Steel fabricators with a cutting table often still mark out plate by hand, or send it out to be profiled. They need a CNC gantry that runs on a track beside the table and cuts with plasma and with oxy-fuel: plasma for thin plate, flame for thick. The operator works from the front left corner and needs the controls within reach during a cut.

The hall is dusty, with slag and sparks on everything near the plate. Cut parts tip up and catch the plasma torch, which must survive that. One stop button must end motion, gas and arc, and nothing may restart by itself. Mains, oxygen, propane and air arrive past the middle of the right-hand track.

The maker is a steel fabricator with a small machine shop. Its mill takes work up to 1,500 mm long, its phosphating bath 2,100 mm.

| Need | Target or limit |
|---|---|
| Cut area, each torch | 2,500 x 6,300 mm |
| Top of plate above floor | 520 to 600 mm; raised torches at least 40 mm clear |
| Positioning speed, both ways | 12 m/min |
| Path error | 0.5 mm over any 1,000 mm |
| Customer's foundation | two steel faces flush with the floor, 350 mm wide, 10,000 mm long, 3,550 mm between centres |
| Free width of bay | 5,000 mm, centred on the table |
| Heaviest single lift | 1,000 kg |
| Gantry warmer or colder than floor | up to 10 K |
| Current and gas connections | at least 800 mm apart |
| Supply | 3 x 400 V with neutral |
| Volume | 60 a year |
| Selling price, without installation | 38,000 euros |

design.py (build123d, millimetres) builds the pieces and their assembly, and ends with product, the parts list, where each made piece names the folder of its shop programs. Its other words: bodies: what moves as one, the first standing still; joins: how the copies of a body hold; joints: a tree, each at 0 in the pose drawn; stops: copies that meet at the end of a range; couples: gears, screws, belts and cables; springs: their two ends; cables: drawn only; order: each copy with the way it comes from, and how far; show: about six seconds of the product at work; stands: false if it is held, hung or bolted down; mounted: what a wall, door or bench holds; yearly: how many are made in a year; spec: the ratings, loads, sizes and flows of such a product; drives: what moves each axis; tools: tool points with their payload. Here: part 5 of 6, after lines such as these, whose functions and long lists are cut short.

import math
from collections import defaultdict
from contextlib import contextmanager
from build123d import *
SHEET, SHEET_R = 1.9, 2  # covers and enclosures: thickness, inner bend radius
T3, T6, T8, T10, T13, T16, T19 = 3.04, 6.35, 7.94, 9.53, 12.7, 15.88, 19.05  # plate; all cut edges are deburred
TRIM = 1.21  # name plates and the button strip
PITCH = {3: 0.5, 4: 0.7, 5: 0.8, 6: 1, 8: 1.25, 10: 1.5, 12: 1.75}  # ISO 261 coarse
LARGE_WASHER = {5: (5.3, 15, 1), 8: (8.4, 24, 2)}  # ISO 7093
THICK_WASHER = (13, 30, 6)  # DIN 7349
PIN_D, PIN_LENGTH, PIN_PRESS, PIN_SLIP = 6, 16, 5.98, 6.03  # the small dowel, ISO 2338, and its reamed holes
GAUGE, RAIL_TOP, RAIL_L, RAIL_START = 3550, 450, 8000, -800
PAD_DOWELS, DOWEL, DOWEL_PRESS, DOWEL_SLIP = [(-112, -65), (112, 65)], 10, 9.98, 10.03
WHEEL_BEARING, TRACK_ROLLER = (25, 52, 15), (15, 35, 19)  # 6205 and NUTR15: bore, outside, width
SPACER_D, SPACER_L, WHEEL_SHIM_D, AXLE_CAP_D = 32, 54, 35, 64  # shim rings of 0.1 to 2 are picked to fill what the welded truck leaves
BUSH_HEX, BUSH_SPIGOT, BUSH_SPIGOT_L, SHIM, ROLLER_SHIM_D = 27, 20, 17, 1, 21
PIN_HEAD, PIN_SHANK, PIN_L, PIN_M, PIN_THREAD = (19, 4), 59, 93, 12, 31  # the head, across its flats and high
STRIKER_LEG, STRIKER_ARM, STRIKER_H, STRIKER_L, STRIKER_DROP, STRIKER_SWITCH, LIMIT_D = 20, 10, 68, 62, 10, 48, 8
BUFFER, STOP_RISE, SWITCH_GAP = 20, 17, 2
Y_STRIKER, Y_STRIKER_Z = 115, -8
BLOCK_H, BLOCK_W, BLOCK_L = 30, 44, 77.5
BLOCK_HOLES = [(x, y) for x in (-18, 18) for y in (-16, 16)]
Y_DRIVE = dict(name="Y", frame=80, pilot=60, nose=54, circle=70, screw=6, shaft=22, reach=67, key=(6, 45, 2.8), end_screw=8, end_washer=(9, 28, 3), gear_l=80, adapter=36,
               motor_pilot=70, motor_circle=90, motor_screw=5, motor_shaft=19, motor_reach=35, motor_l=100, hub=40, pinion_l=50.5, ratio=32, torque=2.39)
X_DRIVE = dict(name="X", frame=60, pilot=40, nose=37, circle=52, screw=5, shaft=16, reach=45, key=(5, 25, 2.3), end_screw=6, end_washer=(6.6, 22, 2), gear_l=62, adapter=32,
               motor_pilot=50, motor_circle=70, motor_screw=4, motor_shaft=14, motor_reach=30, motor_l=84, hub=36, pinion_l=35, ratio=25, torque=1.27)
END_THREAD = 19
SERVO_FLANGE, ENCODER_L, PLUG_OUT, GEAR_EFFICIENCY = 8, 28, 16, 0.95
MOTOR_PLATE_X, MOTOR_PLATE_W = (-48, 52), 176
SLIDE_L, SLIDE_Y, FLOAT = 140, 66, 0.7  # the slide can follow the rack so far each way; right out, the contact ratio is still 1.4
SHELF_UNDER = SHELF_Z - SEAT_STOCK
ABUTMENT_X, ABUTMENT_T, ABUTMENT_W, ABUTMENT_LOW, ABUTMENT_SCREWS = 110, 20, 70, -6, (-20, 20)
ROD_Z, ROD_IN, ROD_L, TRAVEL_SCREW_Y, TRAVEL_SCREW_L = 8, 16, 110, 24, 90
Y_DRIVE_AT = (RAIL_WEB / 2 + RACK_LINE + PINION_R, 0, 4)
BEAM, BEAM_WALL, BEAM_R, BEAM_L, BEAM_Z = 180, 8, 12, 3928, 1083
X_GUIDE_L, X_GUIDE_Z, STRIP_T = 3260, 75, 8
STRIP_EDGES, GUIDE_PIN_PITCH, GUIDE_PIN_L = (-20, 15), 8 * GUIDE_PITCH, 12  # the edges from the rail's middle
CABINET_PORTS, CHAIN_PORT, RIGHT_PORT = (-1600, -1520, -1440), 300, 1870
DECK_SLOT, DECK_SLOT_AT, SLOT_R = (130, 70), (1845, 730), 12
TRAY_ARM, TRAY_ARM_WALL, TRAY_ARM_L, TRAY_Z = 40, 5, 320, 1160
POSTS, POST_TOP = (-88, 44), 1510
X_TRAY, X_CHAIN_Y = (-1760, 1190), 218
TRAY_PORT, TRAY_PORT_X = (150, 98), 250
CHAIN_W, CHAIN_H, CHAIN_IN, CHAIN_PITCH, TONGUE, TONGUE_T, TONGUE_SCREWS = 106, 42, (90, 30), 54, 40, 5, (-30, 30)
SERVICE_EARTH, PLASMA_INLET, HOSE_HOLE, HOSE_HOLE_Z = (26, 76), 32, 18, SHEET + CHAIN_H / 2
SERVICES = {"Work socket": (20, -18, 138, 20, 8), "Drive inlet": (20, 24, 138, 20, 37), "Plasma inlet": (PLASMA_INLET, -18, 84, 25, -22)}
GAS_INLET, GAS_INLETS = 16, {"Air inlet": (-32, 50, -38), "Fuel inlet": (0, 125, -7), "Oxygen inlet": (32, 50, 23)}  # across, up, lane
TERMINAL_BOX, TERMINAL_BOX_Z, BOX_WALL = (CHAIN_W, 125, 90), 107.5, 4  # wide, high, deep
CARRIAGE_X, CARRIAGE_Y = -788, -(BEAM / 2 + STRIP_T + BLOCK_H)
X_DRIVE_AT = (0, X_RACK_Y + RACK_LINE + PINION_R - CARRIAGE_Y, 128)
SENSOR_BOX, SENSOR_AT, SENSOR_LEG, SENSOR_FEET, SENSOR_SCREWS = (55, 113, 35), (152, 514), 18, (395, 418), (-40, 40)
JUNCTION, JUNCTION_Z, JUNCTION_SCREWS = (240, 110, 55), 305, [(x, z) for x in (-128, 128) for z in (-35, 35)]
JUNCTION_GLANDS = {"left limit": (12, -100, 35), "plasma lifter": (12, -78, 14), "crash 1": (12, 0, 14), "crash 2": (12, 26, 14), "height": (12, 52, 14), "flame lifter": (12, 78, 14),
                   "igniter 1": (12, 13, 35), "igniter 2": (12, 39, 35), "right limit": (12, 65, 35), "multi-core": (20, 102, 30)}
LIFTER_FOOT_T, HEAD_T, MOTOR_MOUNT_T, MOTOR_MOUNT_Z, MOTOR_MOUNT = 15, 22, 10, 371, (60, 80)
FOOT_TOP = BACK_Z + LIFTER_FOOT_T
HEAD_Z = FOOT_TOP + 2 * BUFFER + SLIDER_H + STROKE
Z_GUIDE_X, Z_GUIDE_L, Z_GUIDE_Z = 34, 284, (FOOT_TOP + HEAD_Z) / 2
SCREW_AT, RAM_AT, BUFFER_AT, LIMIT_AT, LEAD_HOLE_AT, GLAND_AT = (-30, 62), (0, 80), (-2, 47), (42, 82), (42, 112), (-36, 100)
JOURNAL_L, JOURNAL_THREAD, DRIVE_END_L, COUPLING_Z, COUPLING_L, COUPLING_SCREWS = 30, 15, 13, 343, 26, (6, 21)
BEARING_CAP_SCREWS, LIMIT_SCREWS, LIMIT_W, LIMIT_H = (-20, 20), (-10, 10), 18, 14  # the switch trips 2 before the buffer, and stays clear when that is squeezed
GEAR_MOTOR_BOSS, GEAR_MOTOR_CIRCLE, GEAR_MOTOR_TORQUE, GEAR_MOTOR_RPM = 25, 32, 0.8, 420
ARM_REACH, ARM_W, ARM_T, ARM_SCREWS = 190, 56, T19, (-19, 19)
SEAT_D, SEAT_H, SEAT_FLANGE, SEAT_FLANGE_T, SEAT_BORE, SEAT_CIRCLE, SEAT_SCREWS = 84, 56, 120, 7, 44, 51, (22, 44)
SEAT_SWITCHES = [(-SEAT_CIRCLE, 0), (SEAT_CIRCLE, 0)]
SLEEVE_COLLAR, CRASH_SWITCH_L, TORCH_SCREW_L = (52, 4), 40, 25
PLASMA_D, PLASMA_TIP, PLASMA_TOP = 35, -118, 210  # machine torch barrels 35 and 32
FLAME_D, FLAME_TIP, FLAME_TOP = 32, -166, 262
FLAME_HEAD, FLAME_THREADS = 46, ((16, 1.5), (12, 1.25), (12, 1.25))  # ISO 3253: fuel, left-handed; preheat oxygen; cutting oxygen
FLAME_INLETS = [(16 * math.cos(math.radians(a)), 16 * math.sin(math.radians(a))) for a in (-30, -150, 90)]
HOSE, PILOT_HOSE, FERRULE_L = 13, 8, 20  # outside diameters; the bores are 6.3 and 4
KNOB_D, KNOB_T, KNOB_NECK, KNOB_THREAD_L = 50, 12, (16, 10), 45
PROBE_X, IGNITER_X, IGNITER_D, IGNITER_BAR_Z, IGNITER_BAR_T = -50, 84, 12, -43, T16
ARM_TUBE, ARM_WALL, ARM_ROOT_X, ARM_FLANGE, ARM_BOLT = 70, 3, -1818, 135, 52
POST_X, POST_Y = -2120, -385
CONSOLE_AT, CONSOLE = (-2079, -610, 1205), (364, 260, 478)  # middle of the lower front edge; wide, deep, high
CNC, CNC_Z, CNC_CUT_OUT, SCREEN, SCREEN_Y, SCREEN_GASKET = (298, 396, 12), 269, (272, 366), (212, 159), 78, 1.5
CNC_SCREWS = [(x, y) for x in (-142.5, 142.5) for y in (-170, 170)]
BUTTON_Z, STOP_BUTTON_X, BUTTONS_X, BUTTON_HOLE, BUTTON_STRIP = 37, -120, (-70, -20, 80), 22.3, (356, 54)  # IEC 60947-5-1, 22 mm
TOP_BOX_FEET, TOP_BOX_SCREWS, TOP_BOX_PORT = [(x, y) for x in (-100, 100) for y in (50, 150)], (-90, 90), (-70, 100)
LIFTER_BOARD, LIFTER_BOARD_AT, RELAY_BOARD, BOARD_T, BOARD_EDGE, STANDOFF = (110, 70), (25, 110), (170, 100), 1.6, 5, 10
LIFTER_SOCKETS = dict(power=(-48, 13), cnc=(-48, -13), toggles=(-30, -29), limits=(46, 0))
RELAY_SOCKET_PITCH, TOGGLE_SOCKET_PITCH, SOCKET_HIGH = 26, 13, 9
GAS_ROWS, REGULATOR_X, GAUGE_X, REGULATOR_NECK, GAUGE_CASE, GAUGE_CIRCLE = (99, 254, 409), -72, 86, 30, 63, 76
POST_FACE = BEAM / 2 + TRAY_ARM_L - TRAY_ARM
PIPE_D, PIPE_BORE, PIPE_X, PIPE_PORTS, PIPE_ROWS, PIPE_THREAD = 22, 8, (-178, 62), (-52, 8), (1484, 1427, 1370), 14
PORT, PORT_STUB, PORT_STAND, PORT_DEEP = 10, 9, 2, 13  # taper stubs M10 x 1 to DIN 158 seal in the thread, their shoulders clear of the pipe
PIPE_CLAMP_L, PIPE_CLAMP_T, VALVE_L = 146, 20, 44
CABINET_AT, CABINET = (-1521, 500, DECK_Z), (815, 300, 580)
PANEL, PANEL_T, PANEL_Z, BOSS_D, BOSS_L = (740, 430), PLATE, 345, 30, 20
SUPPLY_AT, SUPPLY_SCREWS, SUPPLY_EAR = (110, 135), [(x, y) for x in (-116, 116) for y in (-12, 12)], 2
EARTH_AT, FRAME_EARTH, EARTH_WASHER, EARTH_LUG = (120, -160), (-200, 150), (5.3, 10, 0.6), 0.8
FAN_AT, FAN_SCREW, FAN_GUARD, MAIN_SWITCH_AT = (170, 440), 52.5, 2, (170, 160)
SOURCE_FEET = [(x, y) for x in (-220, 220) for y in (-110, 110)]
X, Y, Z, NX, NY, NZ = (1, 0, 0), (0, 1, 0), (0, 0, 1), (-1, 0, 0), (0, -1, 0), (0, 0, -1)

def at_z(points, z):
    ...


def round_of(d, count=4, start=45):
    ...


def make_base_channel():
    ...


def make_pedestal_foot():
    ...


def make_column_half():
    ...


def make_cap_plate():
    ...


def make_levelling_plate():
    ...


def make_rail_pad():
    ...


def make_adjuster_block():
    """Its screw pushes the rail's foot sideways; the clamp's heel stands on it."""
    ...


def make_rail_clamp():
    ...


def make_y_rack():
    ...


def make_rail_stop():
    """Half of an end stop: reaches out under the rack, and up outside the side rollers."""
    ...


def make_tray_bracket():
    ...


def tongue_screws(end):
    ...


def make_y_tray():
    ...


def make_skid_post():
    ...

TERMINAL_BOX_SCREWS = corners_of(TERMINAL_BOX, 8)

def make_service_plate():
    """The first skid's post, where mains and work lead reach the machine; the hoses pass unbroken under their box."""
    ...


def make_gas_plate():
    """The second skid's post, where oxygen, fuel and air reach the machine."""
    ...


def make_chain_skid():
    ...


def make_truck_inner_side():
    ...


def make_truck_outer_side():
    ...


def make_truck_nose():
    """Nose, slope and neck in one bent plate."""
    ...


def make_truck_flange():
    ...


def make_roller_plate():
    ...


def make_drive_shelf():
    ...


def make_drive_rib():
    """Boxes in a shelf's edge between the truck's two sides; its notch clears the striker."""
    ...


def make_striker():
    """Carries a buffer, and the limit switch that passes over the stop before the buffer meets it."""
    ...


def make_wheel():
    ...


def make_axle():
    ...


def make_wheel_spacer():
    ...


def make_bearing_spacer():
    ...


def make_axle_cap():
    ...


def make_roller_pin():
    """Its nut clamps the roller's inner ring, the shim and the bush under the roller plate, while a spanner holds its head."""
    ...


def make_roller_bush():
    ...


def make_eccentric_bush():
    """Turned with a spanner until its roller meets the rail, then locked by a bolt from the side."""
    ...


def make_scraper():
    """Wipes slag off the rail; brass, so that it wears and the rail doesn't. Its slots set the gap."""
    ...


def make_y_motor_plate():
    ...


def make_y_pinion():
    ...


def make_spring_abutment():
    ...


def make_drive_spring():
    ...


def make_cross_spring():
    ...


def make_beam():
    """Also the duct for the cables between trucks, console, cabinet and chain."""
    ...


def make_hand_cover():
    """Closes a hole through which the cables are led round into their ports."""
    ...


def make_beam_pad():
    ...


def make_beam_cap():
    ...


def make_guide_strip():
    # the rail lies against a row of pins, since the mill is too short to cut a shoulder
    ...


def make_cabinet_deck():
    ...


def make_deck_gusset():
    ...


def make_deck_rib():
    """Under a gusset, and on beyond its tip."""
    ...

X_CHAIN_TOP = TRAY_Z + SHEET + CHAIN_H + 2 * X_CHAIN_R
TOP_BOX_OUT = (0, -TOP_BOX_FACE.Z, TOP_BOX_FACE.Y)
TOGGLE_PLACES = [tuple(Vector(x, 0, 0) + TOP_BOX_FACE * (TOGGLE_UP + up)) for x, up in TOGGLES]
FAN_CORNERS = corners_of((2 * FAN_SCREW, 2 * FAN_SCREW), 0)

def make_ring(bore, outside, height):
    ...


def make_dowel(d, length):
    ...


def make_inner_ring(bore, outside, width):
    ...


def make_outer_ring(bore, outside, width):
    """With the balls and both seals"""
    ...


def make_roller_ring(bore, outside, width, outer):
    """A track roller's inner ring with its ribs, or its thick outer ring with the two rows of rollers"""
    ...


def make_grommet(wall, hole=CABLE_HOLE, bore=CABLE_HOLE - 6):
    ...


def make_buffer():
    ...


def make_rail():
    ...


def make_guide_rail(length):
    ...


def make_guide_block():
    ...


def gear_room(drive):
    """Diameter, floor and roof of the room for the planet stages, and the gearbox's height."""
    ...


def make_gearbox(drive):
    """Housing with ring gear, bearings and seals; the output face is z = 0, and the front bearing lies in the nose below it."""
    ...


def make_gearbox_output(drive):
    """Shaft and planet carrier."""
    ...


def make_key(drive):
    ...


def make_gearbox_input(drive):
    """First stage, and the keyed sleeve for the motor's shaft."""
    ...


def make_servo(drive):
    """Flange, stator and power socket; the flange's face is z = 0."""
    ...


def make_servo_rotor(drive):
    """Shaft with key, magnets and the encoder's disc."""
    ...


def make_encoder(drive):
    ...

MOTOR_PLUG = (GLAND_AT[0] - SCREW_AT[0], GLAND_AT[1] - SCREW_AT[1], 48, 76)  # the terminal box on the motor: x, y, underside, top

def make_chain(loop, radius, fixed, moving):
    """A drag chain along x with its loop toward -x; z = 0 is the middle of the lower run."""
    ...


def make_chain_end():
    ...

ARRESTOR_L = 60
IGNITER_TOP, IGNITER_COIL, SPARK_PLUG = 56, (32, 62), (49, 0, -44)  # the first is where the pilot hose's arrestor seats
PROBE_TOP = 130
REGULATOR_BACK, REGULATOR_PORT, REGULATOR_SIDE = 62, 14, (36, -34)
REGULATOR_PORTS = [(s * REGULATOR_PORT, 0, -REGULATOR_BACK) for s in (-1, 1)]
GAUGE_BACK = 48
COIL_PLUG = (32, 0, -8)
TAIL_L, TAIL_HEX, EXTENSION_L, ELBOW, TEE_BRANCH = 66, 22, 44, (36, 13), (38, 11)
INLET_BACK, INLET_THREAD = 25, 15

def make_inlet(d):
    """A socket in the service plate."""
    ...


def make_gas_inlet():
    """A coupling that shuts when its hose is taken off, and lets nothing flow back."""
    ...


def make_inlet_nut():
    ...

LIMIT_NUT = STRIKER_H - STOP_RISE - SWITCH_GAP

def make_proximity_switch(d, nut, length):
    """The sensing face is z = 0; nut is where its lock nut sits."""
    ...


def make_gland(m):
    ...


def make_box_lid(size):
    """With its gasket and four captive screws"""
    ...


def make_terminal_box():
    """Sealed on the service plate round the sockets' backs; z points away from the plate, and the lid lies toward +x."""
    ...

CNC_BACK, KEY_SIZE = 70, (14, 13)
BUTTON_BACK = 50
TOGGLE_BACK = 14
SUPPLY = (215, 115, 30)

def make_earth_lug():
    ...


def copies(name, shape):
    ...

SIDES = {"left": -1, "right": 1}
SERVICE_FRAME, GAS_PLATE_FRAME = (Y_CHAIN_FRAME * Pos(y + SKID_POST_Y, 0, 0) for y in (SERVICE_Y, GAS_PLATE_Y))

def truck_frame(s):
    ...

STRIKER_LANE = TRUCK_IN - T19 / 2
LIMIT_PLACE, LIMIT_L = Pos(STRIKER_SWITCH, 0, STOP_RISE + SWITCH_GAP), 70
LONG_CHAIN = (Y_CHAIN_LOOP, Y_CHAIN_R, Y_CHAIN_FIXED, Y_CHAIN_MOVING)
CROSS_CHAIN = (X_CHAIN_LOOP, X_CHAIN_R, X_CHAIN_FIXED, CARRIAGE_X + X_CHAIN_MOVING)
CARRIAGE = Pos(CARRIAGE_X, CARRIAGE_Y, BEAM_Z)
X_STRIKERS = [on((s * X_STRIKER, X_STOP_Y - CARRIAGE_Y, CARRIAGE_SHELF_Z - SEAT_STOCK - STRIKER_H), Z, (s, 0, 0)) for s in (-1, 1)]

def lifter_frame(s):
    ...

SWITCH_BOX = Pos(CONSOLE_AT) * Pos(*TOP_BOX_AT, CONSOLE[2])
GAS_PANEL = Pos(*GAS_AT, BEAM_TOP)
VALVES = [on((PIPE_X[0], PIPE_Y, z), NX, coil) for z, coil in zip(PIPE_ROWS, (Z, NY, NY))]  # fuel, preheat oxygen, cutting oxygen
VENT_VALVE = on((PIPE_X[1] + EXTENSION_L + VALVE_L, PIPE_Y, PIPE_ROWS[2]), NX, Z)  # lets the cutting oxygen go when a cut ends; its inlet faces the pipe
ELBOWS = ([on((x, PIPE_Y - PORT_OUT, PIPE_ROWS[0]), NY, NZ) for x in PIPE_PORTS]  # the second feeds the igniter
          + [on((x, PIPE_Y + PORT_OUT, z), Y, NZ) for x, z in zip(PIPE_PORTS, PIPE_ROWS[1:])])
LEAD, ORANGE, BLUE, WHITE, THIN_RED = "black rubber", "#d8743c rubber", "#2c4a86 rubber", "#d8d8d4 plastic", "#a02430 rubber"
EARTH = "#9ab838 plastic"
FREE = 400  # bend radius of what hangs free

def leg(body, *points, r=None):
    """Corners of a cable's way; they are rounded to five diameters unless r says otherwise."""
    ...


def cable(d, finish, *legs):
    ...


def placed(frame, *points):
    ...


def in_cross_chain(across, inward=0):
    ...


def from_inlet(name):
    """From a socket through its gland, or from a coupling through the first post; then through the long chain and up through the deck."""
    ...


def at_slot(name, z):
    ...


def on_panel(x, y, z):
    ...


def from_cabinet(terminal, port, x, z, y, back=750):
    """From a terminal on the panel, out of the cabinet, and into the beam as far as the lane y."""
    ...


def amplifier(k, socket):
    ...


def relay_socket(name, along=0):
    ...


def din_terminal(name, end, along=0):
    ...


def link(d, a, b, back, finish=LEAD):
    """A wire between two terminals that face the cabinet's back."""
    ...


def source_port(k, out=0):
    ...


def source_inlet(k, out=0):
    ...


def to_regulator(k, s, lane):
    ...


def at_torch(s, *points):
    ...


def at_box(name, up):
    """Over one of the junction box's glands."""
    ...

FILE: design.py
def from_box(name, up):
    """From the terminals out through a gland."""
    return at_box(name, -JUNCTION[1] / 2), at_box(name, up)


def over_fork(x, z):
    return [(CARRIAGE_X + x + 30, -60, z - 4), (CARRIAGE_X + x, CARRIAGE_Y - T13, z + 6)]


def wire_services():
    switch = Vector(CABINET_AT) + Vector(62 - CABINET[0] / 2, *MAIN_SWITCH_AT)
    x, z = CABINET_PORTS[2] - 8, BEAM_Z - 8
    cable(12, LEAD, from_inlet("Drive inlet"), leg("gantry", at_slot("Drive inlet", 1050), (1885, 600, 1020), (1885, 280, 1020), (RIGHT_PORT + 6, 170, z), (RIGHT_PORT + 6, -60, z), (x, -60, z), (x, 680, z),
                                              (-1700, 680, switch.Z - 12), switch + (0, 20, -12)))
    lug, mains = Vector(-EARTH_WASHER[2] - 2.5, *SERVICE_EARTH) + (0, 0, 20), Vector(T8 - INLET_BACK, *SERVICES["Drive inlet"][1:3]) - (0, 0, 8)
    loop = (lug, lug + (0, 0, 12), lug + (-48, 0, 12), mains - (34, 0, 0), mains)
    cable(3.5, EARTH, leg("track", *placed(SERVICE_FRAME, *loop), r=11))  # bonds the track to the supply's earth
    cable(16, LEAD, from_inlet("Plasma inlet"), leg("gantry", at_slot("Plasma inlet", source_inlet(2).Z), source_inlet(2, 75) + (0, 110, 0), source_inlet(2, 75), source_inlet(2), r=60))
    cable(12, LEAD, from_inlet("Work socket"), leg("gantry", at_slot("Work socket", 1070), (1700, 620, 1020), (1170, 620, 1020), source_port(1, 84), source_port(1)))
    cable(HOSE, LEAD, from_inlet("Air inlet"), leg("gantry", at_slot("Air inlet", source_inlet(1).Z), source_inlet(1, 45), source_inlet(1), r=45))
    for finish, inlet, k, row_number, lane, x in ((BLUE, "Oxygen inlet", 1, 0, 318, 1150), (ORANGE, "Fuel inlet", 0, 2, 346, 1135)):
        z = TRAY_Z + HOSE / 2
        cable(HOSE, finish, from_inlet(inlet), leg("gantry", at_slot(inlet, z + 25 * k), (x, DECK_SLOT_AT[1], z + 25 * k), (x, lane, z)), to_regulator(row_number, -1, lane))
    for k, (name, d) in enumerate((("Drive breaker", 9), ("Control breaker", 5), ("Terminals", 6))):  # the last is neutral and earth
        start, end = switch + (0, -10, 14 - 15 * k), din_terminal(name, -1, 6 * (k == 2))
        cable(d, LEAD, leg("gantry", start, (end.X, start.Y, start.Z), (end.X, start.Y - 55, end.Z), end))


def wire_cabinet():
    supply = [on_panel(SUPPLY_AT[0] + SUPPLY[0] / 2 - 8, SUPPLY_AT[1] + y, PANEL_T + 18) for y in (30, -30)]
    link(9, din_terminal("Drive breaker", 1), din_terminal("Contactor", 1), 630)
    link(5, din_terminal("Control breaker", 1), supply[0], 650)
    link(5, supply[1], relay_socket("supply"), 600)
    link(6, supply[0] - (0, 0, 14), din_terminal("Terminals", 1, -12), 670)  # neutral and earth
    link(4, supply[1] - (0, 0, 14), din_terminal("Contactor", 1, 16), 640)  # the lifters' 24 V, through the fourth pole to the fused terminal
    link(4, din_terminal("Contactor", -1, -21), din_terminal("Terminals", -1, 15), 600)
    link(4, supply[1] + (0, 0, 14), din_terminal("Terminals", 1, -17), 660)  # the lifters' 0 V, from its terminal back to the supply
    link(7, din_terminal("Terminals", 1, -2), din_terminal("Contactor", -1, 7), 650)  # neutral and earth join the amplifiers' leads
    link(4, relay_socket("contactor", -8), din_terminal("Contactor", 1, -16), 620)
    for k in range(3):
        link(7, din_terminal("Contactor", -1, 14 * (k - 1)), amplifier(k, "mains"), 770 + 8 * k)
        link(5, relay_socket("commands", RELAY_SOCKET_PITCH * (k - 1)), amplifier(k, "command"), 722 + 6 * k)
    start, fan = relay_socket("fan"), Vector(CABINET_AT) + Vector(SHEET + 25 - CABINET[0] / 2, FAN_AT[0] - 58, FAN_AT[1] - 30)
    cable(3, LEAD, leg("gantry", start, (start.X, fan.Y, start.Z), fan + (60, 0, 0), fan))
    start, (x, y), z = din_terminal("Terminals", -1, -14), EARTH_AT, PANEL_T + EARTH_WASHER[2] + 2.5
    cable(3.5, EARTH, leg("gantry", start, start + (0, 30, 0), on_panel(x + 45, y, 60), on_panel(x + 45, y, z), on_panel(x + 20, y, z)))
    start, lug = din_terminal("Terminals", -1, -8), Vector(CABINET_AT) + Vector(FRAME_EARTH[0], FRAME_EARTH[1] - 20, SHEET + EARTH_WASHER[2] + 2.5)
    cable(3.5, EARTH, leg("gantry", start, start + (0, 20, 0), (lug.X, start.Y + 20, lug.Z), lug))


def wire_beam():
    gearing = Y_DRIVE_AT[2] + T16 + gear_room(Y_DRIVE)[3] + Y_DRIVE["motor_l"]
    plug = Y_DRIVE_AT[0] + Y_DRIVE["frame"] / 2 + PLUG_OUT
    for k, s in enumerate(SIDES.values()):
        for socket, d, x, z, out, over, lane in (("motor", 9, 9, gearing - 18, 60, 345, 0), ("encoder", 7, -9, gearing + ENCODER_L / 2, 36, 320, 14)):
            low = lane - 14
            way = placed(truck_frame(s), (x, 0, BEAM_Z - RAIL_TOP + low), (x, 0, over), (plug + out, 0, over), (plug + out, 0, z), (plug, 0, z))
            cable(d, LEAD, from_cabinet(amplifier(k, socket), k, -4, low, 0, 740 + lane), leg("gantry", *way))
    for s, k in ((-1, -1), (-1, 1), (1, -1), (1, 1)):
        y, top = k * (Y_STRIKER + STRIKER_SWITCH), Y_STRIKER_Z + STOP_RISE + SWITCH_GAP + LIMIT_L
        port, x, z = (0, 12 + 3 * k, -8) if s < 0 else (2, 2, -10 + 4 * k)
        way = placed(truck_frame(s), (0, k * 14, BEAM_Z - RAIL_TOP + z), (0, k * 14, 420), (STRIKER_LANE, y, 200), (STRIKER_LANE, y, top))
        cable(4, LEAD, from_cabinet(relay_socket("limits", 6 * s + 3 * k), port, x, z, s * k * 14, 597 + 3 * s), leg("gantry", *way))
    x, z = RIGHT_PORT - 8, BEAM_Z + 8
    cable(7, LEAD, from_cabinet(relay_socket("source"), 2, -8, 8, -40, 640), leg("gantry", (x, -40, z), (x, 170, z), source_inlet(0, 40) - (0, 90, 0), source_inlet(0, 40), source_inlet(0)))
    for k, valve in enumerate(VALVES + [VENT_VALVE]):
        x, z, lane = CHAIN_PORT + 10, BEAM_Z - 9 + 6 * k, 60
        plug, near = placed(valve, COIL_PLUG, (COIL_PLUG[0], 0, COIL_PLUG[2] - 26))
        post, behind = POSTS[k == 3] + 6 * k - 12, POST_FACE + TRAY_ARM + 3  # tied up the back of a post
        over = [] if k in (0, 3) else [(near.X, behind, near.Z + 26), (near.X, near.Y + 10, near.Z + 26)]
        cable(4, LEAD, from_cabinet(relay_socket("valves", 7.62 * (k - 1.5)), 2, 10, z - BEAM_Z, lane, 610 + 6 * k),
              leg("gantry", (x, lane, z), (x, behind, z), (post, behind, z), (post, behind, near.Z + 26 * bool(over)), *(over or [(near.X, behind, near.Z)]), near, plug))


def wire_console():
    back, buttons = CONSOLE_AT[1] + CNC_BACK, CONSOLE_AT[1] - TRIM + BUTTON_BACK
    sockets, button_z = CONSOLE_AT[2] + CNC_Z - 120, CONSOLE_AT[2] + BUTTON_Z
    port = placed(SWITCH_BOX, (*TOP_BOX_PORT, 0))[0]

    def arm(terminal, lane, across, z, back_of):
        """Through the beam and the arm, up into the console."""
        return from_cabinet(terminal, 0, across, z, lane, back_of) + leg("gantry", (ARM_ROOT_X + across, lane, BEAM_Z + z), (ARM_ROOT_X + across, POST_Y - across, BEAM_Z + z),
                                                                         (POST_X + z, POST_Y - across, BEAM_Z + z), r=42)

    def on_lifter_board(x, y):
        return placed(SWITCH_BOX, (LIFTER_BOARD_AT[0] + x, LIFTER_BOARD_AT[1] + y, STANDOFF + BOARD_T + SOCKET_HIGH))[0]

    def to_board(x, name):
        """From the roof's port to a socket on the lifter board."""
        end, (_, y) = on_lifter_board(*LIFTER_SOCKETS[name]), LIFTER_SOCKETS[name]
        return leg("gantry", port + (x, y / 2, -80), (port.X + x, port.Y + y / 2, end.Z + 40), end + (0, 0, 40), end, r=24)

    cable(12, LEAD, arm(relay_socket("cnc"), -45, 3, 12, 660), leg("gantry", (POST_X + 12, POST_Y - 3, sockets), (POST_X + 12, back, sockets)))
    for x, along, z in ((STOP_BUTTON_X, 0, 4), (BUTTONS_X[0], 8, -3)):  # the stop button, and the start button beside it
        x += CONSOLE_AT[0]
        cable(6, LEAD, arm(relay_socket("contactor", along), -60, -14, z, 630 + along), leg("gantry", (POST_X + z, POST_Y + 14, button_z + 30), (x, -480, button_z), (x, buttons, button_z)))
    cable(8, LEAD, arm(din_terminal("Terminals", -1), -30, 8, 0, 690), leg("gantry", (POST_X, POST_Y - 8, 1300)), to_board(-6, "power"))
    cable(6, LEAD, leg("gantry", (CONSOLE_AT[0] - 80, back, sockets), (CONSOLE_AT[0] - 80, back + 60, sockets)), to_board(0, "cnc"))
    cable(4, LEAD, leg("gantry", (CONSOLE_AT[0] - 60, back, sockets), (CONSOLE_AT[0] - 60, back + 70, sockets)), to_board(10, "limits"))
    for x in BUTTONS_X[1:]:
        x += CONSOLE_AT[0]
        cable(4, LEAD, leg("gantry", (x, buttons, button_z), (x, back + 30, button_z), (x, back + 30, sockets), (x, back, sockets)))
    for k, at in enumerate(TOGGLE_PLACES):
        pin, (x, y) = Vector(at) - Vector(TOP_BOX_OUT) * TOGGLE_BACK, LIFTER_SOCKETS["toggles"]
        end = on_lifter_board(x + TOGGLE_SOCKET_PITCH * k, y)
        cable(2.5, THIN_RED, leg("gantry", *placed(SWITCH_BOX, pin, pin - Vector(TOP_BOX_OUT) * 15), end + (0, 0, 22), end))


def wire_carriage():
    def to_chain(terminal, x, z, lane, across, inward, back_of):
        port, y = CHAIN_PORT + x - 6, X_CHAIN_Y + across
        return (from_cabinet(terminal, 1, x + 6, z, lane, back_of) + leg("gantry", (port, lane, BEAM_Z + z), (port, y, BEAM_Z + z), (port, y, TRAY_Z + SHEET + CHAIN_H / 2 + inward), r=40)
                + in_cross_chain(across, inward)[1:])

    servo = X_DRIVE_AT[2] + T16 + gear_room(X_DRIVE)[3] + X_DRIVE["motor_l"]
    plug, upper = X_DRIVE_AT[1] + X_DRIVE["frame"] / 2 + PLUG_OUT, X_CHAIN_TOP - CHAIN_H / 2 - BEAM_Z
    for socket, d, x, z, inward, plug_z in (("motor", 9, 3, -10, 6, servo - 18), ("encoder", 7, -5, 2, -6, servo + ENCODER_L / 2)):
        cable(d, LEAD, to_chain(amplifier(2, socket), x, z, 25 + x, 37, inward, 745 + z),
              leg("carriage", *placed(CARRIAGE, (0, X_CHAIN_Y + 37 - CARRIAGE_Y, upper - inward), (0, plug + 80, plug_z), (0, plug, plug_z))))
    terminals, over = from_box("multi-core", 90)
    cable(11, LEAD, to_chain(relay_socket("carriage"), 2, 12, 42, 24, 6, 680), leg("carriage", (over.X, X_CHAIN_Y + 24, BEAM_Z + upper - 6), over + (0, 170, 0), over, terminals))
    link(6, din_terminal("Terminals", 1, 8), relay_socket("carriage", 14), 610)  # the multi-core's four motor cores part from it here
    for s, name in ((-1, "plasma lifter"), (1, "flame lifter")):
        gland = placed(lifter_frame(s), (*GLAND_AT, MOTOR_MOUNT_Z + MOTOR_MOUNT_T + MOTOR_PLUG[3]))[0]
        terminals, over = from_box(name, 84)
        cable(6, LEAD, leg("carriage", terminals, over, (gland.X, gland.Y, over.Z), gland, r=24))
        for x, z in ((-2, HEAD_Z - LIMIT_H / 2), (2, FOOT_TOP + LIMIT_H / 2)):
            (a, b), under = LEAD_HOLE_AT, MOTOR_MOUNT_Z + MOTOR_MOUNT_T + MOTOR_PLUG[2]
            cable(3, LEAD, leg("carriage", *placed(lifter_frame(s), (GLAND_AT[0] + x, GLAND_AT[1], under), (GLAND_AT[0] + x, GLAND_AT[1], under - 25), (a + x, b, HEAD_Z + 50), (a + x, b, z),
                                                   (a + x, LIMIT_AT[1] + LIMIT_W, z))))
    for place, name in zip(X_STRIKERS, ("left limit", "right limit")):
        top, (terminals, over) = placed(CARRIAGE * place * LIMIT_PLACE, (0, 0, LIMIT_L))[0], from_box(name, 50)
        cable(4, LEAD, leg("carriage", terminals, over, (top.X, top.Y, over.Z), top))
    sensor = placed(CARRIAGE, (SENSOR_AT[0] - SENSOR_BOX[0] / 2, -T13 - T6 - SENSOR_BOX[2] / 2, SENSOR_AT[1]))[0]
    cable(5, LEAD, leg("carriage", *from_box("height", 120), sensor - (31, 0, 34), sensor - (0, 0, 34)))
    cable(6, WHITE, leg("carriage", sensor, sensor - (70, 0, 0), (-850, -215, 1615), (-942, -350, 1555), (-939, -447, 1444), r=FREE),
          leg("flame ram", (-868, -507, 1334), (-770, -520, 1236), (-723, -480, 1178), *at_torch(1, (PROBE_X, 0, PROBE_TOP + 70), (PROBE_X, 0, PROBE_TOP)), r=FREE))


def wire_torches():
    z, upper = TRAY_Z + HOSE / 2, X_CHAIN_TOP - CHAIN_H / 2
    floor = TRAY_Z + SHEET + CHAIN_H / 2
    # the loops stand out in front, long enough for the lifter's whole stroke
    loops = ((ORANGE, -18, -26, 1623, [(-878, -240, 1608), (-916, -350, 1545), (-905, -445, 1464)], [(-844, -505, 1381), (-757, -512, 1308), (-683, -475, 1249)]),
             (BLUE, -4, -27, 1608, [(-890, -240, 1596), (-935, -350, 1535), (-923, -445, 1445)], [(-854, -507, 1354), (-767, -515, 1284), (-701, -475, 1227)]),
             (BLUE, 10, -12, 1612, [(-866, -235, 1596), (-903, -340, 1533), (-894, -431, 1451)], [(-838, -490, 1370), (-758, -496, 1296), (-691, -455, 1238)]))
    for k, (valve, elbow, drop, lane, inlet, (finish, across, x, height, bow, fall)) in enumerate(zip(VALVES, (ELBOWS[0], *ELBOWS[2:]), (-64, -34, -4), (332, 304, 290), FLAME_INLETS, loops)):
        tail = placed(valve, (0, 0, VALVE_L + TAIL_L))[0]
        cable(HOSE, (THIN_RED, LEAD, BLUE)[k], leg("gantry", tail, tail - (90, 0, 0), (-500 + 6 * k, lane, 1330 - 22 * k), (-530 + 6 * k, lane, z), r=160), to_regulator(2 - k, 1, lane))
        start, y = placed(elbow, (ELBOW[0], 0, ELBOW[1]))[0], X_CHAIN_Y + across
        cable(HOSE, finish, leg("gantry", start, (start.X, start.Y, 1290), (drop, y, 1275), (drop, y, floor), r=44), in_cross_chain(across)[1:],
              leg("carriage", (-740 + 12 * k, y, upper), (-690 - 22 * k, 120, 1525 + 6 * k), *over_fork(x, height), *bow, r=FREE),
              leg("flame ram", *fall, *at_torch(1, (*inlet, FLAME_TOP + ARRESTOR_L + 60), (*inlet, FLAME_TOP + ARRESTOR_L)), r=FREE))
    y = X_CHAIN_Y - 35
    cable(18, LEAD, leg("gantry", source_port(0), source_port(0, 200), (900, 300, 1085), (650, y, 1095), (TRAY_PORT_X + 60, y, 1095), (TRAY_PORT_X - 40, y, floor)), in_cross_chain(-35)[1:],
          leg("carriage", (-780, y, upper), (-760, 90, 1545), *over_fork(-4, 1590), (-887, -235, 1575), (-958, -282, 1478), (-1005, -330, 1366), r=FREE),
          leg("plasma ram", (-1049, -370, 1255), (-1095, -400, 1160), (-1060, -410, 1100), *at_torch(-1, (-10, 0, PLASMA_TOP + 75), (0, 0, PLASMA_TOP)), r=FREE))
    for k, (x, _) in enumerate(SEAT_SWITCHES):
        a = 11 + 4 * k
        cable(4, LEAD, leg("carriage", *from_box(f"crash {k + 1}", 148), *over_fork(12 + 5 * k, 1592)[1:], (-887 + a, -245, 1570), (-958 + a, -290, 1474), (-1005 + a, -336, 1362), r=60),
              leg("plasma ram", (-1049 + a, -375, 1255), (-1080 + a, -400, 1160), (-1060 + a, -428, 1105),
                  *at_torch(-1, (0, -18 - 5 * k, PLASMA_TOP + 75), (0, -26 - 5 * k, PLASMA_TOP - 10), (x, 0, 130), (x, 0, ARM_T + 1 + CRASH_SWITCH_L)), r=FREE))
    start, y = placed(ELBOWS[1], (ELBOW[0], 0, ELBOW[1]))[0], X_CHAIN_Y + 23
    bow = lambda a: leg("carriage", (-812 + a, -215, 1590), (-810 + a, -292, 1505), (-791 + a, -332, 1417), r=FREE) + leg("flame ram", (-738 + a, -372, 1291), (-725 + a, -385, 1150), (-712 + a, -440, 1045), (-655, -450 - a, 1022), r=FREE)
    cable(PILOT_HOSE, THIN_RED, leg("gantry", start, (start.X, start.Y, 1300), (30, y, 1275), (30, y, floor - 7)), in_cross_chain(23, -7)[1:],
          leg("carriage", (-700, y, upper + 7), (-700, 100, 1560), *over_fork(10, 1606), r=FREE), bow(0),
          leg("flame ram", (-565, -405, 1105), (-490, -400, 1035), *at_torch(1, (IGNITER_X, 0, IGNITER_TOP + ARRESTOR_L + 45), (IGNITER_X, 0, IGNITER_TOP + ARRESTOR_L)), r=FREE))
    ends = ((IGNITER_X + IGNITER_COIL[0] + 8, 0, IGNITER_COIL[1]), (IGNITER_X + SPARK_PLUG[0], 0, SPARK_PLUG[2]))
    for k, (x, _, z) in enumerate(ends):  # the igniter's valve and its spark
        cable(3, THIN_RED, leg("carriage", *from_box(f"igniter {k + 1}", 160), *over_fork(22 + 4 * k, 1602)[1:], r=40), bow(7 + 4 * k),
              leg("flame ram", (-565, -415, 1085), (-490, -410, 990), *at_torch(1, (x + 30 * k, 0, z + 50), (x, 0, z)), r=FREE))
    for k, z in enumerate(GAS_ROWS):
        reach, y = REGULATOR_SIDE[0], -REGULATOR_SIDE[1]
        cable(6, LEAD, leg("gantry", *placed(GAS_PANEL, (REGULATOR_X + reach, y, z), (15, y, z), (15, 85, z), (GAUGE_X, 85, z), (GAUGE_X, GAUGE_BACK, z))))
    x, y, z, bend = REGULATOR_X - REGULATOR_PORT, REGULATOR_BACK + TEE_BRANCH[1], GAS_ROWS[0] + TEE_BRANCH[0], 3 * HOSE
    inlet = REGULATOR_BACK + TAIL_L  # from the tee to the preheat regulator
    cable(HOSE, BLUE, leg("gantry", *placed(GAS_PANEL, (x, y, z), (x, y, z + bend), (x, inlet + bend, z + bend), (x, inlet + bend, GAS_ROWS[1]), (x, inlet, GAS_ROWS[1])), r=bend))


for wire in (wire_services, wire_cabinet, wire_beam, wire_console, wire_carriage, wire_torches):
    wire()

# ================================================================ pieces
TRACK_GREY, GREY, RED, BLACK = "#38383a paint", "#3a3f47 paint", "#b8182c paint", "#1c1e24 paint"
STEEL, SHEET_STEEL, C45, ALUMINIUM = "mild steel S235", "steel DC01", "steel C45", "aluminium 6061-T6"


def made(material, finish, *names, **words):
    return {name: {"folder": name.lower().replace(" ", "_"), "material": material, "finish": finish, **words} for name in names}


def unit(sold_as, material, finish, grams, *threads):
    return {"bought": sold_as, "material": material, "finish": finish, "grams": grams, **({"threads": sum(threads, [])} if threads else {})}

def thread(male, d, starts, length, way=NZ, pitch=None, **words):
    return [{"male": male, "d": d, "pitch": pitch or PITCH[d], "from": list(p), "to": list(Vector(p) + Vector(way) * length), **words} for p in starts]


def male(*sizes, **words):
    return thread(True, *sizes, **words)


def female(*sizes, **words):
    return thread(False, *sizes, **words)


O = [(0, 0, 0)]
MADE = {
    **made(STEEL, TRACK_GREY, "Base channel", "Pedestal foot", "Column half", "Cap plate", "Levelling plate", "Rail pad", "Adjuster block", "Tray bracket", "Rail stop", "Service plate",
           "Gas plate", "Skid post", "Chain skid"),
    **made(STEEL, GREY, "Truck inner side", "Truck outer side", "Truck nose", "Roller plate", "Drive shelf", "Striker", "Carriage plate", "Carriage shelf", "Carriage rib",
           "Chain bracket", "Sensor bracket", "Panel boss", "Drive rib", "Axle cap"),
    **made(STEEL, RED, "Truck flange", "Beam", "Beam pad", "Beam cap", "Guide strip", "Cabinet deck", "Source deck", "Deck gusset", "Deck rib", "Tray arm", "Outrigger web",
           "Gas panel foot", "Arm flange", "Arm root", "Arm reach", "Arm post", "Post plate"),
    **made(STEEL, BLACK, "Manifold post", "Outrigger", "Chain hanger", "Console floor"),
    **made(STEEL, "#8fb4cc paint", "Beam stop"),
    **made(STEEL, "zinc steel", "Rail clamp", "Hose fork", "Bearing cap", "Mounting panel"),
    **made(STEEL, "zinc steel", "Spring abutment", threads=female(6, [(0, TRAVEL_SCREW_Y, ROD_Z)], ABUTMENT_T, X) + female(8, [(ABUTMENT_T / 2, y, SHELF_UNDER) for y in ABUTMENT_SCREWS], 18)),
    **made(SHEET_STEEL, GREY, "Drive cover", "Pinion guard", "Drive hood", "Lifter casing", "Cabinet shell", "Cabinet floor", "Cabinet roof", "Cabinet back", "Cabinet sill"),
    **made(SHEET_STEEL, BLACK, "Left tray", "Right tray", "Y tray", "Name plate", "Model plate", "Console shell", "Console roof", "Console back", "Switch box hood"),
    **made(SHEET_STEEL, RED, "Gas panel", "Hand cover"),
    **made("stainless steel 304", "stainless steel", "Button strip", "Switch box"),
    **made(C45, "steel", "X rack"),
    **made(C45, "blackened steel", "Y rack", "Y pinion", "X pinion", "Wheel", "Axle", "Wheel spacer", "Bearing spacer", "Roller bush", "Eccentric bush"),
    **made(C45, "blackened steel", "Roller pin", threads=male(PIN_M, [(0, 0, PIN_L)], PIN_THREAD)),
    **made(ALUMINIUM, "aluminium", "Y motor plate", "X motor plate", threads=female(8, [(MOTOR_PLATE_X[1], 0, ROD_Z)], ROD_IN + 2, NX)),
    **made(C45, "chrome", "Ram"),
    **made("spring steel", "zinc steel", "Drive spring", "Cross spring", "Seat spring"),
    **made(ALUMINIUM, "aluminium", "Lifter back", "Lifter foot", "Lifter head", "Motor mount", "Slider", "Plasma arm", "Torch seat", "Flame arm", "Torch clamp", "Igniter bar"),
    **made(ALUMINIUM, "black aluminium", "Ram socket"),
    **made("brass C360", "brass", "Manifold pipe"),
    **made("brass C260", "brass", "Scraper"),
    **made("acetal (POM)", "#e4e4de plastic", "Insulating sleeve", "Pipe clamp"),
    **made("FR4", "green plastic", "Lifter board", "Relay board"),
}


def drive_units(drive, watts, grams):
    n, top = drive["name"], gear_room(drive)[3]
    gearbox, servo = f"planetary gearbox {drive['frame']} mm {drive['ratio']}:1, long nose with taper roller output bearings", f"AC servo motor {watts} W 230 V {drive['torque']} N m 3000 rpm with encoder"
    return {f"{n} gearbox": unit(gearbox, "steel", "aluminium", grams[0], female(drive["screw"], at_z(round_of(drive["circle"]), 0), 12, Z),
                                 female(drive["motor_screw"], at_z(round_of(drive["motor_circle"]), top), 12)),
            f"{n} gearbox output": unit(gearbox, "steel", "steel", grams[1], female(drive["end_screw"], [(0, 0, -drive["reach"])], END_THREAD, Z)),
            f"{n} end washer": unit("washer DIN 440 {} x {} x {}".format(*drive["end_washer"]), "steel", "zinc steel", grams[7]),
            f"{n} gearbox input": unit(gearbox, "steel", "steel", grams[2]),
            f"{n} key": unit(f"parallel key DIN 6885 A {drive['key'][0]}x{drive['key'][0]}x{drive['key'][1]}", "steel", "steel", grams[3]),
            f"{n} servo": unit(servo, "aluminium", BLACK, grams[4]),
            f"{n} servo rotor": unit(servo, "steel", "steel", grams[5]),
            f"{n} encoder": unit(servo, "aluminium", "black plastic", grams[6])}


def chain_units(name, loop, radius, fixed, moving):
    length, sold_as = fixed + moving - 2 * loop + math.pi * radius, f"drag chain {CHAIN_IN[1]} x {CHAIN_IN[0]}, R{radius:g}, with steel end brackets"
    return {name: unit(sold_as, "PA6", "black plastic", round(1.5 * length, -1)),
            f"{name} end": unit(sold_as, "steel", "blackened steel", 250, female(5, at_z(tongue_screws(0), 0), TONGUE_T, Z))}


def gauge_units(name, use):
    sold_as = f"pressure gauge 63 mm with front flange, for {use}"
    return {name: unit(sold_as, "stainless steel", "#e6e6e2 paint", 170), f"{name} dial": unit(sold_as, "aluminium", "white paint", 10), f"{name} needle": unit(sold_as, "aluminium", "black paint", 1)}


GUIDE, SPINDLE, GEAR_MOTOR = "profile rail guide size 20", "ball screw 12 x 4 with flanged nut", "planetary gear motor 42 mm 24 V 2.8 A 420 rpm"
PLASMA_TORCH, VALVE = "plasma machine torch 35 mm 120 A", "solenoid valve 24 V 5 W, cleaned for oxygen"
JUNCTION_BOX, SERVICE_BOX, FILTER_UNIT = "junction box IP65 with terminals and ignition module 24 V", "terminal box IP65 with base gasket", "filter grille 150 mm IP54 with mat"
CONTROLLER, PLASMA_SOURCE, HEIGHT_SENSOR = "CNC cutting controller 10.4 inch 24 V 30 W", "plasma power source 120 A 400 V", "capacitive height sensor 24 V"
BOUGHT = {
    **{f"Bearing {size} {ring} ring": {"bought": f"BEARING {size}"} for size in (6205, 6000, 608) for ring in ("inner", "outer")},
    "Dowel": {"bought": f"ISO2338 {DOWEL}x20"},
    "Small dowel": {"bought": f"ISO2338 {PIN_D}x{PIN_LENGTH}"},
    "Short dowel": {"bought": f"ISO2338 {PIN_D}x{GUIDE_PIN_L}"},
    **{f"Track roller {ring} ring": unit("yoke track roller bearing NUTR15, 15 x 35 x 19, 16 kN static", "steel", "steel", grams) for ring, grams in (("inner", 20), ("outer", 80))},
    "Spindle nut": {"bought": "ISO10511 M10x1"},
    "Clinch nut": {"bought": "CLINCH M4"},  # the hardened kind in the stainless switch box
    "Gland": {"bought": "GLAND M12"},
    **{f"Gland M{m}": unit(f"cable gland M{m}", "PA6", "grey plastic", grams, male(m, O, 8, pitch=1.5)) for m, grams in ((20, 12), (25, 18))},
    "Gland nut": {"bought": "ISO4035 M12x1.5"},
    "Standoff": {"bought": f"STANDOFF M3x{STANDOFF}"},
    "Thick washer": unit("thick washer DIN 7349 M12", "steel", "zinc steel", 27),
    "Roller shim": unit("shim ring DIN 988 15x21x1", "steel", "steel", 1.3),
    "Wheel shim": unit("shim ring DIN 988 25x35x1", "steel", "steel", 3.7),
    **{f"Large washer M{m}": unit(f"large washer ISO7093 M{m}, {d} x {t}", "steel", "zinc steel", grams) for (m, (_, d, t)), grams in zip(LARGE_WASHER.items(), (1.2, 6.2))},
    "Beam grommet": unit("open grommet for a 50 hole in 8 mm", "rubber EPDM", "black rubber", 12),
    "Cabinet grommet": unit("open grommet for a 50 hole in 2 mm", "rubber EPDM", "black rubber", 8),
    "Hose grommet": unit("open grommet for an 18 hole in 8 mm", "rubber EPDM", "black rubber", 3),
    "Cable entry": unit("membrane cable entry for a 50 hole in 2 mm, IP54, with strain relief", "rubber NBR", "black rubber", 12),
    "Cabinet gasket": unit("self-adhesive foam sealing strip 16 x 3", "foam", "black rubber", 20),
    "Deck trim": unit("edge protection strip for 5 mm plate", "rubber EPDM", "black rubber", 14),
    "Tray trim": unit("edge protection strip for 2 mm sheet", "rubber EPDM", "black rubber", 12),
    "Buffer": unit("polyurethane buffer 20 x 20 M6, 90 Shore A", "TPU", "black rubber", 14, male(6, O, 10)),
    "Torch screw": unit(f"set screw M6x{TORCH_SCREW_L} with nylon tip", "steel", "blackened steel", 4, male(6, O, TORCH_SCREW_L)),
    "Rail": unit(f"machined guide rail 24 kg/m, {RAIL_L} long, drilled", "steel", "blackened steel", 24 * RAIL_L),  # shipped in lengths that butt on a pedestal, drawn as one
    **{name: unit(GUIDE, "steel", "steel", round(2.21 * length)) for name, length in (("Drive guide", SLIDE_L), ("Cross guide", X_GUIDE_L), ("Lifter guide", Z_GUIDE_L))},
    "Guide block": unit(GUIDE, "steel", "steel", 300, female(5, at_z(BLOCK_HOLES, BLOCK_H), 7)),
    **drive_units(Y_DRIVE, 750, (1850, 780, 400, 12, 2000, 800, 200, 13)),
    **drive_units(X_DRIVE, 400, (810, 300, 160, 5, 850, 350, 120, 5)),
    "Ball screw": unit(SPINDLE, "steel", "steel", 276, male(10, [(0, 0, JOURNAL_L - JOURNAL_THREAD)], JOURNAL_THREAD, Z, pitch=1)),
    "Ball nut": unit(SPINDLE, "steel", "steel", 137),
    "Lifter gearbox": unit(GEAR_MOTOR, "steel", "steel", 290, female(4, at_z(round_of(GEAR_MOTOR_CIRCLE), 0), 8, Z)),
    "Lifter motor": unit(GEAR_MOTOR, "steel", "zinc steel", 340),
    "Lifter motor shaft": unit(GEAR_MOTOR, "steel", "steel", 12),
    "Coupling": unit("flexible beam coupling 8 x 8", "aluminium", "aluminium", 16, female(4, [(0, 10, z) for z in COUPLING_SCREWS], 6, NY)),
    "Ram bush": unit("flanged composite bush 30 x 34 x 17", "bronze", "bronze", 30),
    **chain_units("Long chain", *LONG_CHAIN),
    **chain_units("Cross chain", *CROSS_CHAIN),
    "Plasma torch": unit(PLASMA_TORCH, "PA6-GF30", "black plastic", 600),
    "Plasma shield": unit(PLASMA_TORCH, "brass", "nickel", 90),
    "Plasma nozzle": unit(PLASMA_TORCH, "copper", "copper", 25),
    "Flame torch": unit("oxy-fuel machine torch 32 mm, three hoses", "brass", "brass", 1500, female(16, [(0, 0, FLAME_TIP + 59)], 12, Z, pitch=1.5),
                        *[male(m, [(*at, FLAME_TOP)], 9, Z, pitch=pitch, left=m == 16) for at, (m, pitch) in zip(FLAME_INLETS, FLAME_THREADS)]),
    "Clamp knob": unit("clamping knob 50 with stud M8x45", "aluminium", "aluminium", 85, male(8, O, KNOB_THREAD_L)),
    "Flame nozzle": unit("cutting nozzle", "copper", "copper", 90, male(16, [(0, 0, FLAME_TIP + 59)], 10, Z, pitch=1.5)),
    "Flashback arrestor": unit("flashback arrestor for oxygen M12x1.25, with hose tail 6.3 and ferrule", "brass", "brass", 70, female(12, O, 11, Z, pitch=1.25)),
    "Fuel arrestor": unit("flashback arrestor for fuel gas M16x1.5 left-hand, with hose tail 6.3 and ferrule", "brass", "brass", 70, female(16, O, 11, Z, pitch=1.5, left=True)),
    "Igniter valve": unit("igniter gas valve 24 V 5 W", "brass", "brass", 180, male(10, [(0, 0, -58)], 8, Z, pitch=1), male(16, [(0, 0, IGNITER_TOP)], 9, Z, pitch=1.5, left=True)),
    "Pilot arrestor": unit("flashback arrestor for fuel gas M16x1.5 left-hand, with hose tail 4 and ferrule", "brass", "brass", 70, female(16, O, 11, Z, pitch=1.5, left=True)),
    "Igniter coil": unit("igniter gas valve 24 V 5 W", "copper", "#55565a plastic", 110),
    "Igniter head": unit("pilot burner with spark electrode", "stainless steel", "stainless steel", 150, female(10, [(0, 0, -50)], 10, pitch=1)),
    "Probe head": unit("capacitive probe holder", "stainless steel", "stainless steel", 110, male(12, O, ARM_T, Z), female(5, O, 50, Z)),
    "Probe ring": unit("capacitive probe ring", "stainless steel", "stainless steel", 85, male(5, [(0, 0, 50)], 50)),
    **{name: unit(f"panel pressure regulator for {use}", "brass", "brass", 800, male(REGULATOR_NECK, O, 14, Z, pitch=1.5), female(PIPE_THREAD, REGULATOR_PORTS, 13, Z, pitch=1.5))
       for name, use in (("Regulator", "oxygen 0-10 bar"), ("Fuel regulator", "propane 0-1.5 bar"))},
    "Regulator nut": unit("panel nut M30x1.5", "brass", "black plastic", 25, female(REGULATOR_NECK, O, 7, Z, pitch=1.5)),
    "Regulator knob": unit("regulator knob", "ABS", "black plastic", 35),
    **gauge_units("Gauge", "oxygen, 16 bar"),
    **gauge_units("Fuel gauge", "propane, 2.5 bar"),
    "Gas valve": unit(VALVE, "brass", "brass", 190, male(PIPE_THREAD, O, 11, pitch=1.5), female(PIPE_THREAD, [(0, 0, VALVE_L)], 13, pitch=1.5)),
    "Valve coil": unit(VALVE, "copper", "#c9c9c4 plastic", 110),
    "Hose tail": unit("hose tail M14x1.5 for 6.3 bore, with ferrule", "brass", "brass", 95, male(PIPE_THREAD, O, 11, pitch=1.5)),
    "Hose tee": unit("hose tee M14x1.5 for 6.3 bore, with ferrules", "brass", "brass", 115, male(PIPE_THREAD, O, 11, pitch=1.5)),
    "Pipe extension": unit("long double nipple M14x1.5", "brass", "brass", 120, male(PIPE_THREAD, O, 11, pitch=1.5), male(PIPE_THREAD, [(0, 0, EXTENSION_L)], 11, Z, pitch=1.5)),
    "Vent cap": unit("silencer cap M14x1.5, sintered bronze, cleaned for oxygen", "brass", "brass", 20, female(PIPE_THREAD, O, 13, Z, pitch=1.5)),
    "End plug": unit("screw plug M14x1.5", "brass", "brass", 26, male(PIPE_THREAD, O, 11, pitch=1.5)),
    "Port plug": unit("screw plug M10x1 taper DIN 158", "brass", "brass", 13, male(PORT, O, PORT_STUB, pitch=1, taper="1:16")),
    **{name: unit(f"hose elbow M10x1 taper DIN 158 for {bore} bore, with ferrule", "brass", "brass", 50, male(PORT, O, PORT_STUB, pitch=1, taper="1:16"))
       for name, bore in (("Hose elbow", 6.3), ("Igniter elbow", 4))},
    **{name: unit(f"self-closing bulkhead coupling M16x1.5 with non-return valve, keyed for {name.split()[0].lower()}", "brass", "brass", 100, male(GAS_INLET, O, INLET_THREAD, pitch=1.5))
       for name in GAS_INLETS},
    "Terminal box": unit(SERVICE_BOX, "PC", "grey plastic", 250, female(5, at_z(TERMINAL_BOX_SCREWS, 0), 12, Z),
                         *[female(m, [(-y, z - TERMINAL_BOX_Z, TERMINAL_BOX[2])], BOX_WALL, pitch=1.5) for _, y, z, m, _ in SERVICES.values()]),
    "Terminal box lid": unit(SERVICE_BOX, "PC", "grey plastic", 70),
    "Work socket": unit("insulated welding cable socket M20x1.5 200 A", "bakelite", "black plastic", 80, male(20, O, INLET_THREAD, pitch=1.5)),
    "Drive inlet": unit("panel connector M20x1.5, 5 poles, 400 V 16 A", "brass", "nickel", 110, male(20, O, INLET_THREAD, pitch=1.5)),
    "Plasma inlet": unit("panel connector M32x1.5, 4 poles, 400 V 50 A", "brass", "nickel", 260, male(PLASMA_INLET, O, INLET_THREAD, pitch=1.5)),
    "Inlet nut": unit("lock nut M32x1.5", "brass", "nickel", 22, female(PLASMA_INLET, O, 6, Z, pitch=1.5)),
    "Limit switch": unit("inductive proximity switch M8 24 V, 4 mm range", "brass", "nickel", 25, male(LIMIT_D, O, LIMIT_NUT, Z, pitch=1)),
    "Crash switch": unit("inductive proximity switch M8 24 V, normally open, 2 mm on all metals", "stainless steel", "stainless steel", 15, male(8, O, SEAT_FLANGE_T - 1, Z, pitch=1)),
    "Lifter switch": unit("flat inductive proximity switch 24 V, normally closed, 8 mm on all metals", "ABS", "orange plastic", 25),
    "Junction box": unit(JUNCTION_BOX, "PC", "grey plastic", 650, *[female(m, [(-x, JUNCTION[1] / 2, out)], BOX_WALL, NY, pitch=1.5) for m, x, out in JUNCTION_GLANDS.values()]),
    "Junction box lid": unit(JUNCTION_BOX, "PC", "grey plastic", 150),
    "Height sensor": unit(HEIGHT_SENSOR, "aluminium", "aluminium", 200, female(4, [(0, y, 0) for y in SENSOR_SCREWS], 7, Z)),
    "Height sensor cap": unit(HEIGHT_SENSOR, "PC", "#2a3cc8 plastic", 30),
    "CNC case": unit(CONTROLLER, "aluminium", "#101114 plastic", 3000, female(4, at_z(CNC_SCREWS, 0), 7, Z)),
    "CNC gasket": unit(CONTROLLER, "rubber EPDM", "black rubber", 20),
    "CNC screen": unit(CONTROLLER, "glass", "#bfe2ea plastic", 550),
    "CNC keys": unit(CONTROLLER, "PC", "#9aa0a8 plastic", 180),
    "CNC board": unit(CONTROLLER, "FR4", "green plastic", 400),
    **{f"{kind} barrel": unit(name, "zinc", "chrome", 25, male(22, O, 14, pitch=1)) for kind, name in (("Push button", "push button 22 mm"), ("Stop button", "emergency stop button 22 mm"))},
    "Push button head": unit("push button 22 mm", "PC", "green plastic", 5),
    "Stop button head": unit("emergency stop button 22 mm", "PC", "red plastic", 20),
    "Contact block": unit("contact block 1 NO 1 NC 24 V 6 A with fixing ring", "PA6", "grey plastic", 30, female(22, [(0, 0, -SHEET - TRIM)], 12, pitch=1)),
    "Toggle switch": unit("toggle switch, centre off, 24 V 3 A", "PA6", "nickel", 6, male(6, O, 6, Z, pitch=0.75)),
    "Toggle boot": unit("sealing boot with nut M6x0.75", "rubber NBR", "black rubber", 2, female(6, O, 7, Z, pitch=0.75)),
    "Main switch knob": unit("main switch operator 22 mm", "PA6", "red plastic", 45, male(22, O, 20, pitch=1)),
    "Main switch": unit("main switch 3 pole 400 V 20 A", "PA6", "grey plastic", 150, female(22, [(0, 0, -SHEET)], 20, pitch=1)),
    "Servo amplifier": unit("servo amplifier 230 V 750 W, 13 A peak, with enable input, alarm contact and dynamic brake", "aluminium", "#2b2d31 plastic", 1200),
    "Power supply": unit("power supply 230 V to 24 V 350 W, with brackets", "aluminium", "aluminium", 790),
    "DIN rail": unit("DIN rail 35 x 7.5", "steel", "zinc steel", 65),
    "Drive breaker": unit("circuit breaker 3 pole C10", "PA6", "white plastic", 330),
    "Control breaker": unit("circuit breaker 1 pole C6", "PA6", "white plastic", 110),
    "Contactor": unit("contactor 4 pole 18 A, coil 24 V 5 W", "PA6", "grey plastic", 480),
    "Terminals": unit("terminal blocks 2.5 mm2 with earth clamp and fuse 6.3 A", "PA6", "grey plastic", 90),
    "Earth washer": unit("serrated lock washer DIN 6798 M5", "steel", "zinc steel", 0.3),
    "Earth lug": unit("ring terminal M5 for 2.5 mm2", "copper", "tin", 1),
    "Fan guard": unit("finger guard 120 mm", "PA6", "black plastic", 18),
    "Filter frame": unit(FILTER_UNIT, "ABS", "grey plastic", 45),
    "Filter mat": unit(FILTER_UNIT, "felt", "white plastic", 8),
    "Filter louvre": unit(FILTER_UNIT, "ABS", "grey plastic", 55),
    "Fan": unit("fan 120 mm 24 V 4 W", "PA6", "black plastic", 160, female(4, at_z(FAN_CORNERS, 0), 25, Z)),
    "Source chassis": unit(PLASMA_SOURCE, "steel", BLACK, 9000, female(8, at_z(SOURCE_FEET, 0), 16, Z)),
    "Source cover": unit(PLASMA_SOURCE, "steel", "#e2301e paint", 9500),
    "Source front": unit(PLASMA_SOURCE, "ABS", "#55565a plastic", 2000),
    "Source heat sink": unit(PLASMA_SOURCE, "aluminium", "aluminium", 7500),
    "Source coils": unit(PLASMA_SOURCE, "copper", "copper", 14000),
    "Source board": unit(PLASMA_SOURCE, "FR4", "green plastic", 2500),
    "Source handle": unit(PLASMA_SOURCE, "PA6", "black plastic", 130),
}

if __name__ == "__main__":
    assembly = Compound(children=[
        *copies("Base channel", make_base_channel()),  # Base channel
        *copies("Pedestal foot", make_pedestal_foot()),  # Pedestal foot
        *copies("Column half", make_column_half()),  # Column half
        *copies("Cap plate", make_cap_plate()),  # Cap plate
        *copies("Levelling plate", make_levelling_plate()),  # Levelling plate
        *copies("Rail pad", make_rail_pad()),  # Rail pad
        *copies("Adjuster block", make_adjuster_block()),  # Adjuster block
        *copies("Rail", make_rail()),  # Rail
        *copies("Y rack", make_y_rack()),  # Y rack
        *copies("Rail stop", make_rail_stop()),  # Rail stop
        *copies("Rail clamp", make_rail_clamp()),  # Rail clamp
        *copies("Tray bracket", make_tray_bracket()),  # Tray bracket
        *copies("Service plate", make_service_plate()),  # Service plate
        *copies("Gas plate", make_gas_plate()),  # Gas plate
        *copies("Chain skid", make_chain_skid()),  # Chain skid
        *copies("Skid post", make_skid_post()),  # Skid post
        *copies("Y tray", make_y_tray()),  # Y tray
        *copies("Earth washer", make_ring(*EARTH_WASHER)),  # Earth washer
        *copies("Earth lug", make_earth_lug()),  # Earth lug
        *copies("Air inlet", make_gas_inlet()),  # Air inlet
        *copies("Fuel inlet", make_gas_inlet()),  # Fuel inlet
        *copies("Oxygen inlet", make_gas_inlet()),  # Oxygen inlet
        *copies("Work socket", make_inlet(20)),  # Work socket
        *copies("Drive inlet", make_inlet(20)),  # Drive inlet
        *copies("Plasma inlet", make_inlet(PLASMA_INLET)),  # Plasma inlet
        *copies("Inlet nut", make_inlet_nut()),  # Inlet nut
        *copies("Hose grommet", make_grommet(T8, HOSE_HOLE, HOSE)),  # Hose grommet
        *copies("Terminal box", make_terminal_box()),  # Terminal box
        *copies("Terminal box lid", make_box_lid((TERMINAL_BOX[2], TERMINAL_BOX[1]))),  # Terminal box lid
        *copies("Gland M20", make_gland(20)),  # Gland M20
        *copies("Gland M25", make_gland(25)),  # Gland M25
        *copies("Truck inner side", make_truck_inner_side()),  # Truck inner side
        *copies("Truck nose", make_truck_nose()),  # Truck nose
        *copies("Roller plate", make_roller_plate()),  # Roller plate
        *copies("Drive shelf", make_drive_shelf()),  # Drive shelf
        *copies("Drive rib", make_drive_rib()),  # Drive rib
        *copies("Truck outer side", make_truck_outer_side()),  # Truck outer side
        *copies("Striker", make_striker()),  # Striker
        *copies("Truck flange", make_truck_flange()),  # Truck flange
        *copies("Dowel", make_dowel(DOWEL, 20)),  # Dowel
        *copies("Small dowel", make_dowel(PIN_D, PIN_LENGTH)),  # Small dowel
        *copies("Short dowel", make_dowel(PIN_D, GUIDE_PIN_L)),  # Short dowel
        *copies("Buffer", make_buffer()),  # Buffer
        *copies("Limit switch", make_proximity_switch(LIMIT_D, LIMIT_NUT, LIMIT_L)),  # Limit switch
        *copies("Scraper", make_scraper()),  # Scraper
        *copies("Roller pin", make_roller_pin()),  # Roller pin
        *copies("Track roller inner ring", make_roller_ring(*TRACK_ROLLER, outer=False)),  # Track roller inner ring
        *copies("Track roller outer ring", make_roller_ring(*TRACK_ROLLER, outer=True)),  # Track roller outer ring
        *copies("Roller shim", make_ring(TRACK_ROLLER[0], ROLLER_SHIM_D, SHIM)),  # Roller shim
        *copies("Roller bush", make_roller_bush()),  # Roller bush
        *copies("Thick washer", make_ring(*THICK_WASHER)),  # Thick washer
        *copies("Eccentric bush", make_eccentric_bush()),  # Eccentric bush
        *copies("Wheel", make_wheel()),  # Wheel
        *copies("Bearing 6205 inner ring", make_inner_ring(*WHEEL_BEARING)),  # Bearing 6205 inner ring
        *copies("Bearing 6205 outer ring", make_outer_ring(*WHEEL_BEARING)),  # Bearing 6205 outer ring
        *copies("Bearing spacer", make_bearing_spacer()),  # Bearing spacer
        *copies("Wheel spacer", make_wheel_spacer()),  # Wheel spacer
        *copies("Wheel shim", make_ring(WHEEL_BEARING[0], WHEEL_SHIM_D, SHIM)),  # Wheel shim
        *copies("Axle", make_axle()),  # Axle
        *copies("Axle cap", make_axle_cap()),  # Axle cap
        *copies("Drive guide", make_guide_rail(SLIDE_L)),  # Drive guide
        *copies("Guide block", make_guide_block()),  # Guide block
        *copies("Y motor plate", make_y_motor_plate()),  # Y motor plate
        *copies("Y gearbox output", make_gearbox_output(Y_DRIVE)),  # Y gearbox output
        *copies("Y gearbox input", make_gearbox_input(Y_DRIVE)),  # Y gearbox input
        *copies("Y gearbox", make_gearbox(Y_DRIVE)),  # Y gearbox
        *copies("Y key", make_key(Y_DRIVE)),  # Y key
        *copies("Y pinion", make_y_pinion()),  # Y pinion
        *copies("Y end washer", make_ring(*Y_DRIVE["end_washer"])),  # Y end washer
        *copies("Y servo", make_servo(Y_DRIVE)),  # Y servo
        *copies("Y servo rotor", make_servo_rotor(Y_DRIVE)),  # Y servo rotor
        *copies("Y encoder", make_encoder(Y_DRIVE)),  # Y encoder
        *copies("Drive spring", make_drive_spring()),  # Drive spring
        *copies("Cross spring", make_cross_spring()),  # Cross spring
        *copies("Spring abutment", make_spring_abutment()),  # Spring abutment
        *copies("Long chain", make_chain(*LONG_CHAIN)),  # Long chain
        *copies("Long chain end", make_chain_end()),  # Long chain end
        *copies("Beam", make_beam()),  # Beam
        *copies("Beam pad", make_beam_pad()),  # Beam pad
        *copies("Beam cap", make_beam_cap()),  # Beam cap
        *copies("Hand cover", make_hand_cover()),  # Hand cover
        *copies("Guide strip", make_guide_strip()),  # Guide strip
        *copies("Cabinet deck", make_cabinet_deck()),  # Cabinet deck
        *copies("Deck gusset", make_deck_gusset()),  # Deck gusset
        *copies("Deck rib", make_deck_rib()),  # Deck rib
